Technicians who fit out wet benches and chemical cabinets in chip factories need to join flexible PFA tube to the tapered female ports of valves, pumps, filters and manifolds. They need a straight high-purity tube adapter that carries ultrapure water, hydrofluoric, hydrochloric and sulphuric acid, hydrogen peroxide and ammonia without contaminating them. Neither metal nor rubber may touch the liquid, and the outside stands in acid and ammonia fumes. Liquid must not lodge in gaps at the tube's end.

The joint is closed in gloved hands, in tight cabinets, and must come apart for service. Over-tightening must not cut the tube. Crews can cut, heat and form tube ends on site, and they tape taper threads as usual. One retightening after the first heat-up is acceptable.

The maker is a plastics firm for fluid handling. It has turning, milling, injection moulding, extrusion, plastic welding, a toolroom and a clean room, and it can buy seals, springs, rod, tube and machined metal parts.

| Item | Target or limit |
|---|---|
| Tube | PFA, 12.7 mm outside, 9.5 mm bore |
| Port | 1/4 NPT female, ASME B1.20.1 |
| Pressure | 6 bar at 20 °C, 2 bar at 110 °C |
| Flow | 4 l/min of water, at most 2 m/s anywhere |
| Closing torque | 1.4 N·m is enough to seal |
| Side pull at the tube entry, 20 °C | 15 N |
| Size, joint closed | at most 72 mm long, 34 mm across |
| Spanners | metric, up to 27 mm |
| Purity | SEMI F57 |
| Volume | 20,000 a year |

## Design

## What the joint has to hold

Pressure tries to push the tube off, a side pull tries to snap the adapter at the port, and heat makes soft plastic creep away from any squeeze. I size for 7 bar and 1.6 N·m, a little above the brief, and check sealing at the brief's 1.4 N·m.

## Letting the tube be its own seal

A ring that grips the straight tube is quick to fit, but it holds by friction alone. At 7 bar the thrust on a 12.7 mm tube is 127 mm² × 0.7 MPa = 89 N. With a friction of 0.1, that takes 890 N of squeeze that must survive heat and creep. It also leaves a gap at the tube's end where liquid lodges. A rubber ring is ruled out by the brief.

Crews can heat and form tube, so I flare it. The widened end goes over a nose on the body, and a cap nut presses the tube's slope against the nose. The tube wall is the gasket, close to the bore. The nose is 14.2 mm across and the nut's hole starts at 13.0 mm, so the flare is held by shape as well as by friction. The price is a heated forming step, on a mandrel that matches this nose.

## One plastic throughout

The liquid list decides the body. Polypropylene does not last in hot oxidising acids, PVDF suffers in strong alkalis, and PTFE cannot be injection moulded. PFA takes all the liquids and matches the tube.

The nut stays dry, so stiffer PVDF is a real option there and would creep less. But it would stand in ammonia as well as acid fumes, so I make the nut in PFA too and accept the retightening that the brief allows.

## A 45-degree squeeze

The nose's bevel and the nut's pressing shoulder are both at 45°, and 1.3 mm apart in the clamped position. The flared wall is about 1.5 mm there, so it is squeezed by 13%. The shoulder has radii of 1 mm and 4 mm at its ends to follow the two bends of the flare, so no edge bites the tube. The bevel runs into the nose with a radius of 1.5 mm. A 0.5 mm land at the tip avoids a feather edge, which would not fill in a mould.

The thread is 3/4-20 UNEF. Its minor diameter of 17.68 mm passes the flare: 14.4 + 2 × 1.59 = 17.6 mm at its end, where the nose is widest, even if the wall does not thin. The fine pitch gives a lead angle of only 1.3°, far below the friction angle, so the nut holds itself.

At 1.6 N·m and a friction of 0.15, the clamp force is 1,600 / (0.20 + 1.58 + 1.55) = 480 N, where the three terms in millimetres are lead, thread friction and shoulder friction. At a friction of 0.1 it is about 700 N. Over roughly 60 mm² of bevel, seen along the axis, that is 8 to 12 MPa, against a yield of about 14 MPa for PFA at room temperature. The 12.2 mm of full thread engagement, 9.6 turns, carries 700 / (π × 18 × 12.2 / 2) = 2 MPa in shear.

## A stop meant to save the tube

Without a stop, a long spanner could drive the shoulder through the tube wall. A rim on the nut's mouth therefore meets the body's hexagon after 1.4 mm, or 1.1 turns, beyond the clamped position. The shoulder is then still 0.31 mm from the bare nose. In use the nut should stop on the tube, with the 1.4 mm left for flex and retightening. I estimate that 0.8 to 1.15 mm remains after the first tightening, which is to be tested.

The rim is 26 mm across and covers the hexagon's 25.4 mm corners. It belongs on the nut because thickening the hexagon would make a heavy lump in the body.

## Passing liquid through a small pipe thread

Keeping the tube's 9.5 mm bore right through is tempting. At the pipe end the thread's root is only 11.0 mm across, so 0.75 mm of wall would remain. I narrow the passage to 7.4 mm at the tip, which leaves 1.8 mm. At 4 l/min the water then moves at 66,700 / 43 = 1,550 mm/s.

The side pull confirms the choice. At the port's face, hand-tight, 15 N × 58 mm on the thread root gives about 7.5 MPa; with a 9.5 mm bore it would be about 12 MPa.

The passage widens steadily towards the nose, with a 3 mm long cone behind the pipe thread. The pipe thread has ten turns, 14.1 mm, tapered 1 in 16.

## Turning it in gloves

The nut's barrel is 29 mm across with 18 flutes, each 3 mm wide and 0.75 mm deep. At that radius 1.4 N·m is 97 N at the fingers. A 24 mm hexagon takes a spanner when fingers are not enough.

A second spanner holds the body's 22 mm hexagon, so closing the nut does not turn the pipe thread. The torque passes through the 15.5 mm neck, where 1.6 N·m gives 2.5 MPa of shear.

## Moulding the body

Turning from rod would leave tool marks in the bore and turn most of the rod to chips. At 20,000 a year, about 80 each working day, injection moulding suits both pieces, and a single cavity keeps up even at five minutes a shot.

Two mould halves part across the hexagon's corners and form both threads. Every flat then leans at least 30° from the draw, or faces it squarely. A sleeve forms the nose and one pin forms the whole bore, so no joint line crosses the wetted passage. The bore and nose have 0.6° of draft. The hexagon is 5.2 mm thick, close to the 5.0 mm between the bore and the crests of the body's 3/4-20 thread. The gate sits in a well 0.6 mm deep in one flat, where its trimmed stub of up to 0.55 mm stays clear of a spanner and of the liquid.

## Moulding the nut

A threaded core unscrews through the mouth while the hexagon and flutes keep the nut from turning. The flare chamber, 17.63 mm at its wide end, is just under the thread's minor diameter so that the core can leave.

Four side jaws form the flutes, which are closed at both ends. Flanks that face away from their jaw lean along its draw, so the flutes are not all alike. The thread runs on to 24.6 mm, which keeps the barrel's wall near 5.0 mm. Six pockets, 4 mm deep, lighten the hexagon, with a web to each corner.

## Making up the joint

No parts are bought in. The maker moulds, trims, washes and dries both pieces, screws the nut loosely on from the nose end and bags the pair.

On site the nut comes off, and the taped body is screwed into the port by its hexagon. The nut slides on the tube, the tube is flared and pushed on the nose, and the nut is tightened. The joint is leak tested with water and retightened after the first heat-up.

## Check against the brief

- **Tube and port:** met. The hole is 0.3 mm over the tube, and the pipe end is 1/4 NPT.
- **6 bar at 20 °C:** to be tested. The thrust on the nose is 95 N, against about 420 N of clamp at 1.4 N·m. Hoop stress at the pipe thread's root is under 2 MPa at 7 bar.
- **2 bar at 110 °C:** to be tested, because creep lowers the clamp force. The thrust is then 32 N; the clamp left after retightening has to be worked out from PFA creep data.
- **Flow:** met, 1.55 m/s at the narrowest point, where 2 m/s is allowed.
- **Closing torque:** to be tested with flared tube.
- **Gloves, cabinets and service:** not shown. The 97 N grip, the room for two spanners and the seal after reopening need trials. If gloves slip, the barrel must grow within the 34 mm.
- **Side pull:** to be tested. The nominal 7.5 MPa is about half of yield, but thread roots concentrate stress and PFA creeps, so the tube should be supported. That does not replace the 15 N: if the thread root gives way, the 58 mm arm must be made shorter.
- **Size:** met, 64 mm long (limit 72 mm) and 30.2 mm across (limit 34 mm).
- **Spanners:** met, 24 and 22 mm, both under 27 mm.
- **Purity:** to be tested on washed parts.
- **Trapped liquid:** not met. The tube's bend meets the bevel just beyond the 0.5 mm land, so a thin wedge there stays wet. Leaving out the land would not cure it: round the nut's 1 mm edge the inside of a 1.5 mm wall bends at about 2.5 mm radius, so it meets a 45° bevel only about 0.7 mm outside the bore. Before the body is released for moulding, the nose's tip and the flaring mandrel must be reshaped together so that the tube closes on the nose right at the bore. Trials have to settle how tight a bend the tube takes and how thin a tip still fills in the mould. The model doesn't have this change yet: it still shows the tip with the 0.5 mm land.
- **Over-tightening:** to be tested. The rim stops the nut, but the wall that is left depends on how far nose, nut and tube flex. On stiff parts it would be 0.31 mm out of 1.5 mm, which is too little. Before release the 1.4 mm of travel must be cut to what flex and one retightening prove to need.
- **Volume:** met with one cavity for each piece.

Three weak spots remain. The thin body hexagon needs a spanner that covers its full thickness, and its edges need a test at 1.6 N·m. A scratched nose means a new body. In a horizontal line the floor of the passage lies about 1 mm higher at the pipe end than at the nose, so some liquid stays behind and the line must be flushed before service.

design.py (build123d, millimetres) builds the pieces and their assembly, and ends with product, the parts list, where each made piece names the folder of its shop programs. Its other words: bodies: what moves as one, the first standing still; joints: a tree, each at 0 in the pose drawn; stops: copies that meet at the end of a range; order: each copy with the way it comes from, and how far; show: about six seconds of the product at work; stands: false if it is held, hung or bolted down; mounted: what a wall, door or bench holds; comes_out: pulls right out; yearly: how many are made in a year; spec: the ratings, loads, sizes and flows of such a product.

FILE: design.py
"""PFA flare adapter, 1/2 in tube to 1/4 NPT male: a moulded body and a moulded cap nut."""
from math import cos, radians, sqrt, tan

from build123d import *


# Both pieces lie along z, which is measured from the nut's tube end, with the nut where it clamps a tube.
LENGTH = 64
DRAFT = 0.6  # degrees, on the bores, nose, sleeve, nut hexagon, pockets and collar
SLOPE = tan(radians(DRAFT))
ROOT_R = 0.5  # in the body's inside corners

# The user's tube: 1/2 in PFA, 12.7 x 1.59, hot-flared at 45 degrees
TUBE_D, TUBE_BORE = 12.7, 9.5
PINCH = 1.3  # its wall, 1.5 in the bend of the flare, as bedded in between nose and nut

# Nut thread: 3/4-20 UNEF, right-handed; both sides are drawn plain, without the 2A/2B allowance
THREAD_D, THREAD_PITCH, LEAD_IN = 19.05, 1.27, 0.8
THREAD_MINOR = THREAD_D - 1.0825 * THREAD_PITCH

# Nut
HOLE_D = TUBE_D + 0.3  # slides on the tube at the limits of both
SLEEVE_D, SLEEVE_PROUD = 16.3, 3.5
NUT_AF = 24
POCKET_DEPTH, POCKET_WALL, POCKET_R, WEB = 4, 1.2, 0.4, 1.2
BARREL_D, BARREL_Z = 29, 13.3
SHOULDER_ANGLE, SHOULDER_R = 15, 2
COLLAR_D, COLLAR_Z, COLLAR_END = 30.2, 37.5, 40
RIM_D, RIM_PROUD = 26, 0.6  # the stop rim round the mouth, which covers the body's hexagon
NUT_LENGTH = COLLAR_END + RIM_PROUD
FLUTES, FLUTE_Z, FLUTE_WIDTH, FLUTE_DEPTH, FLUTE_FLANK = 18, 17, 3, 0.75, 6
SEAT_Z = 9.5  # where the 45 degree pressing shoulder leaves the tube hole
SEAT_R = HOLE_D / 2 + SEAT_Z * SLOPE
SEAT_EDGE_R, SEAT_BLEND_R = 1, 4  # the shoulder follows both bends of the flare, and no edge meets the tube
CHAMBER_D = THREAD_MINOR - 0.05  # at its wide end: it clears the flare, and its core passes the thread's crests
NUT_THREAD_Z = 16  # the thread runs on past the body's, which evens out the wall

# Body
NOSE_D, NOSE_R, NOSE_LAND = 14.2, 1.5, 0.5  # 1/2 in flare nose, bevelled at 45 degrees
TIP_R = TUBE_BORE / 2 + NOSE_LAND
TIP_Z = SEAT_Z + TIP_R - SEAT_R + PINCH / cos(radians(45))
BODY_THREAD_Z, BODY_THREAD_LENGTH = 25, 13
BODY_THREAD_END = BODY_THREAD_Z + BODY_THREAD_LENGTH
NECK_D = 15.5  # thread relief, which carries the nut's torque to the hexagon
TAKE_UP = 1.4  # for the flex and creep of nose, nut and tube; then the rim meets the hexagon, with the shoulder clear of the nose
BODY_AF, HEX_FRONT, HEX_BACK = 22, NUT_LENGTH + TAKE_UP, 47.2
WELL_WIDTH, WELL_DEPTH = 5, 0.6  # keeps the gate's stub under the spanner flat
STUB_D, STUB_HEIGHT, STUB_Z = 4, 0.55, (HEX_FRONT + HEX_BACK) / 2  # the most that trimming leaves of the sprue
CHEEK_ANGLE = 3  # draft on both sides of the hexagon
THROAT_D, THROAT_Z, THROAT_LEAD = 7.4, 50, 3  # the bore narrows under the pipe thread, and is least at its tip

# Pipe end: 1/4-18 NPT to ASME B1.20.1, tapered 1 in 16 over its whole length; pitch diameter 12.126 at the tip
PIPE_TIP_D, PIPE_CHAMFER = 13.26, 0.6
PIPE_TAPER, PIPE_PITCH, PIPE_TURNS = 1 / 16, 1.411, 10


def pipe_d(z):
    """The diameter over the pipe thread's crests."""
    return PIPE_TIP_D + (LENGTH - z) * PIPE_TAPER


NUT_THREAD = {"male": False, "d": THREAD_D, "pitch": THREAD_PITCH, "from": [0, 0, NUT_LENGTH], "to": [0, 0, NUT_THREAD_Z]}
BODY_THREAD = {"male": True, "d": THREAD_D, "pitch": THREAD_PITCH, "from": [0, 0, BODY_THREAD_Z], "to": [0, 0, BODY_THREAD_END]}
# The pipe thread is one tapered helix, listed in bands of two turns; d is the cone's diameter in the middle of each
PIPE_STATIONS = [round(LENGTH - turn * PIPE_PITCH, 2) for turn in range(0, PIPE_TURNS + 1, 2)]
PIPE_THREAD = [{"male": True, "form": "NPT", "taper": PIPE_TAPER, "d": round(pipe_d((near + far) / 2), 2), "pitch": PIPE_PITCH,
                "from": [0, 0, near], "to": [0, 0, far]} for near, far in zip(PIPE_STATIONS, PIPE_STATIONS[1:])]


def nut_bore():
    """The room in the nut: tube hole, pressing shoulder, flare chamber, thread and lead-in."""
    thread_r, chamber_end = THREAD_D / 2, NUT_THREAD_Z - LEAD_IN
    chamber_r = CHAMBER_D / 2 - (chamber_end - SEAT_Z) * SLOPE
    chamber_z = SEAT_Z + chamber_r - SEAT_R
    with BuildPart() as bore:
        with BuildSketch(Plane.XZ) as outline:
            Polygon((0, 0), (HOLE_D / 2, 0), (SEAT_R, SEAT_Z), (chamber_r, chamber_z),
                    (CHAMBER_D / 2, chamber_end), (thread_r, NUT_THREAD_Z),
                    (thread_r, NUT_LENGTH - LEAD_IN), (thread_r + LEAD_IN, NUT_LENGTH), (0, NUT_LENGTH), align=None)
            fillet(outline.vertices().sort_by_distance((SEAT_R, SEAT_Z))[0], SEAT_EDGE_R)
            fillet(outline.vertices().sort_by_distance((chamber_r, chamber_z))[0], SEAT_BLEND_R)
        revolve()
    return bore.part


def make_nut():
    barrel_r, collar_r, sleeve_root_r = BARREL_D / 2, COLLAR_D / 2, SLEEVE_D / 2 + SLEEVE_PROUD * SLOPE
    with BuildPart() as nut:
        # Barrel with its rounded shoulder, the collar and the stop rim
        with BuildSketch(Plane.XZ) as outline:
            Polygon((0, BARREL_Z - barrel_r * tan(radians(SHOULDER_ANGLE))), (barrel_r, BARREL_Z), (barrel_r, COLLAR_Z),
                    (collar_r, COLLAR_Z), (collar_r - (COLLAR_END - COLLAR_Z) * SLOPE, COLLAR_END),
                    (RIM_D / 2 + RIM_PROUD, COLLAR_END), (RIM_D / 2, NUT_LENGTH), (0, NUT_LENGTH), align=None)
            fillet(outline.vertices().sort_by_distance((barrel_r, BARREL_Z))[0], SHOULDER_R)
        revolve()

        # Grip flutes; a flank that faces away from its mould jaw leans along the jaw's draw
        edge_r = sqrt(barrel_r ** 2 - (FLUTE_WIDTH / 2) ** 2)
        with BuildSketch(Plane.XY.offset(FLUTE_Z)):
            for angle in range(0, 360, 360 // FLUTES):
                off_jaw = (angle + 45) % 90 - 45
                lean = {side: tan(radians(max(FLUTE_FLANK, DRAFT - side * off_jaw))) for side in (-1, 1)}
                Polygon(*[(edge_r + out, side * (FLUTE_WIDTH / 2 + out * lean[side]))
                          for side, out in ((-1, -1), (-1, 1), (1, 1), (1, -1))], align=None, rotation=angle)
            Circle(barrel_r - FLUTE_DEPTH, mode=Mode.SUBTRACT)
        extrude(amount=COLLAR_Z - FLUTE_Z, mode=Mode.SUBTRACT)

        # Wrench hexagon
        hex_root = BARREL_Z + SHOULDER_R
        with BuildSketch(Plane.XY.offset(hex_root)):
            RegularPolygon(NUT_AF / 2, 6, major_radius=False)
        extrude(amount=SLEEVE_PROUD - hex_root, taper=DRAFT)

        # Six pockets, with a web to each corner
        with BuildSketch(Plane.XY.offset(SLEEVE_PROUD)):
            RegularPolygon(NUT_AF / 2 - POCKET_WALL, 6, major_radius=False)
            Circle(sleeve_root_r, mode=Mode.SUBTRACT)
            with PolarLocations(0, 3):
                Rectangle(BARREL_D, WEB, mode=Mode.SUBTRACT)
        extrude(amount=POCKET_DEPTH, taper=DRAFT, mode=Mode.SUBTRACT)
        fillet(nut.edges().filter_by_position(Axis.Z, SLEEVE_PROUD, SLEEVE_PROUD + POCKET_DEPTH, (False, False)), POCKET_R)

        # Sleeve that guides the tube
        Cone(SLEEVE_D / 2, sleeve_root_r, SLEEVE_PROUD, align=(Align.CENTER, Align.CENTER, Align.MIN))

        add(nut_bore(), mode=Mode.SUBTRACT)
    return nut.part


def make_body():
    nose_r, thread_r, neck_r, pipe_r = NOSE_D / 2, THREAD_D / 2, NECK_D / 2, pipe_d(HEX_BACK) / 2
    bevel_z, step_z = TIP_Z + nose_r - TIP_R, THROAT_Z - THROAT_LEAD
    flat_r, outer_r, stop_r = BODY_AF / 2, COLLAR_D / 2, thread_r + LEAD_IN
    cheek = tan(radians(CHEEK_ANGLE))
    nose = [(TIP_R, TIP_Z), (nose_r, bevel_z), (nose_r + (BODY_THREAD_Z - bevel_z) * SLOPE, BODY_THREAD_Z)]
    thread = [(thread_r - LEAD_IN, BODY_THREAD_Z), (thread_r, BODY_THREAD_Z + LEAD_IN),
              (thread_r, BODY_THREAD_END), (neck_r, BODY_THREAD_END + thread_r - neck_r)]
    flange = [(neck_r, HEX_FRONT - (stop_r - neck_r) * cheek), (outer_r, HEX_FRONT + (outer_r - stop_r) * cheek),
              (outer_r, HEX_BACK - (outer_r - flat_r) * cheek), (pipe_r, HEX_BACK + (flat_r - pipe_r) * cheek)]
    pipe = [(pipe_d(LENGTH - PIPE_CHAMFER) / 2, LENGTH - PIPE_CHAMFER), (PIPE_TIP_D / 2 - PIPE_CHAMFER, LENGTH)]
    passage = [(THROAT_D / 2, LENGTH), (THROAT_D / 2 + (LENGTH - THROAT_Z) * SLOPE, THROAT_Z),
               (TUBE_BORE / 2 - (step_z - TIP_Z) * SLOPE, step_z), (TUBE_BORE / 2, TIP_Z)]
    with BuildPart() as body:
        # Round form; the sealing bevel blends into the nose, and the roots are rounded
        with BuildSketch(Plane.XZ) as outline:
            Polygon(*nose, *thread, *flange, *pipe, *passage, align=None)
            fillet(outline.vertices().sort_by_distance((nose_r, bevel_z))[0], NOSE_R)
            for root in (nose[-1], thread[-1], flange[0], flange[-1]):
                fillet(outline.vertices().sort_by_distance(root)[0], ROOT_R)
        revolve()

        # Wrench flats
        with BuildSketch():
            RegularPolygon(flat_r, 6, major_radius=False)
        extrude(amount=LENGTH, mode=Mode.INTERSECT)

        # Well across the lower flat, and the gate's stub in it
        with BuildSketch():
            with Locations((0, -flat_r)):
                Trapezoid(WELL_WIDTH + 4 * WELL_DEPTH, 2 * WELL_DEPTH, 45)
        extrude(amount=LENGTH, mode=Mode.SUBTRACT)
        with BuildSketch(Plane.XZ.offset(flat_r - WELL_DEPTH)):
            with Locations((0, STUB_Z)):
                Circle(STUB_D / 2)
        extrude(amount=STUB_HEIGHT)
    return body.part


AXIS_Z = COLLAR_D / 2
NUT_OFF, NUT_HOME = (round(360 * travel / THREAD_PITCH) for travel in (BODY_THREAD_Z - NUT_LENGTH, TAKE_UP))

if __name__ == "__main__":
    lying = Location(Plane((0, 0, AXIS_Z), x_dir=(0, 1, 0), z_dir=(1, 0, 0)))
    assembly = Compound(children=[
        lying * make_body(),  # Body-1
        lying * make_nut(),  # Nut-1
    ])

product = {
    "name": "PFA flare adapter, 1/2 in tube to 1/4 NPT male",
    "yearly": 20000,
    "pieces": {
        "Body": {"folder": "body", "material": "PFA", "finish": "#f0f0f4 plastic", "threads": [BODY_THREAD, *PIPE_THREAD]},
        "Nut": {"folder": "nut", "material": "PFA", "finish": "#f0f0f4 plastic", "threads": [NUT_THREAD]},
    },
    "bodies": {"body": ["Body-1"], "nut": ["Nut-1"]},
    # In use, friction under the clamped tube holds the nut; the user's tube is left out, so the nut is free
    "joints": [{"name": "tighten", "type": "screw", "on": "body", "moves": "nut", "at": [NUT_LENGTH, 0, AXIS_Z], "axis": [1, 0, 0],
                "pitch": THREAD_PITCH, "range": [NUT_OFF, NUT_HOME], "comes_out": True}],
    "stops": [{"joint": "tighten", "at": NUT_HOME, "between": ["Nut-1", "Body-1"]}],
    "order": [{"put": ["Body-1"]}, {"put": ["Nut-1"], "from": [-1, 0, 0], "travel": NUT_LENGTH}],  # the nut is screwed on
    "show": [{"move": {"tighten": NUT_OFF}, "seconds": 3}, {"move": {"tighten": 0}, "seconds": 3}],
    "stands": False,
    "mounted": ["Body-1"],  # by its pipe thread, in the user's port
    "spec": {
        "size": [LENGTH, COLLAR_D, COLLAR_D],
        "grams": 45,
        "mates": [["Body-1", "1/4 NPT", [LENGTH, 0, AXIS_Z], [1, 0, 0]],
                  ["Body-1", "flare nose 1/2", [TIP_Z, 0, AXIS_Z], [-1, 0, 0]],
                  ["Nut-1", "flare nut 1/2", [0, 0, AXIS_Z], [-1, 0, 0]]],
        "wetted": ["Body-1"],
        "meets": ["ultrapure water", "HF", "HCl", "H2SO4", "H2O2", "NH4OH"],
        "bar": 7,  # at room temperature, falling to 2.5 at the top of the range
        "range_c": [-40, 130],
        # The passage goes on in the user's tube, whose flare seals on the nose
        "flows": [{"of": "ultrapure water", "bar": 7, "in": [LENGTH - 1, 0, AXIS_Z], "out": [TIP_Z + 1, 0, AXIS_Z], "bore": THROAT_D}],
        "loads": [{"in": "Body-1", "bar": 7}, {"joint": "tighten", "newton_metres": 1.6}],  # with the body's hexagon held
    },
}
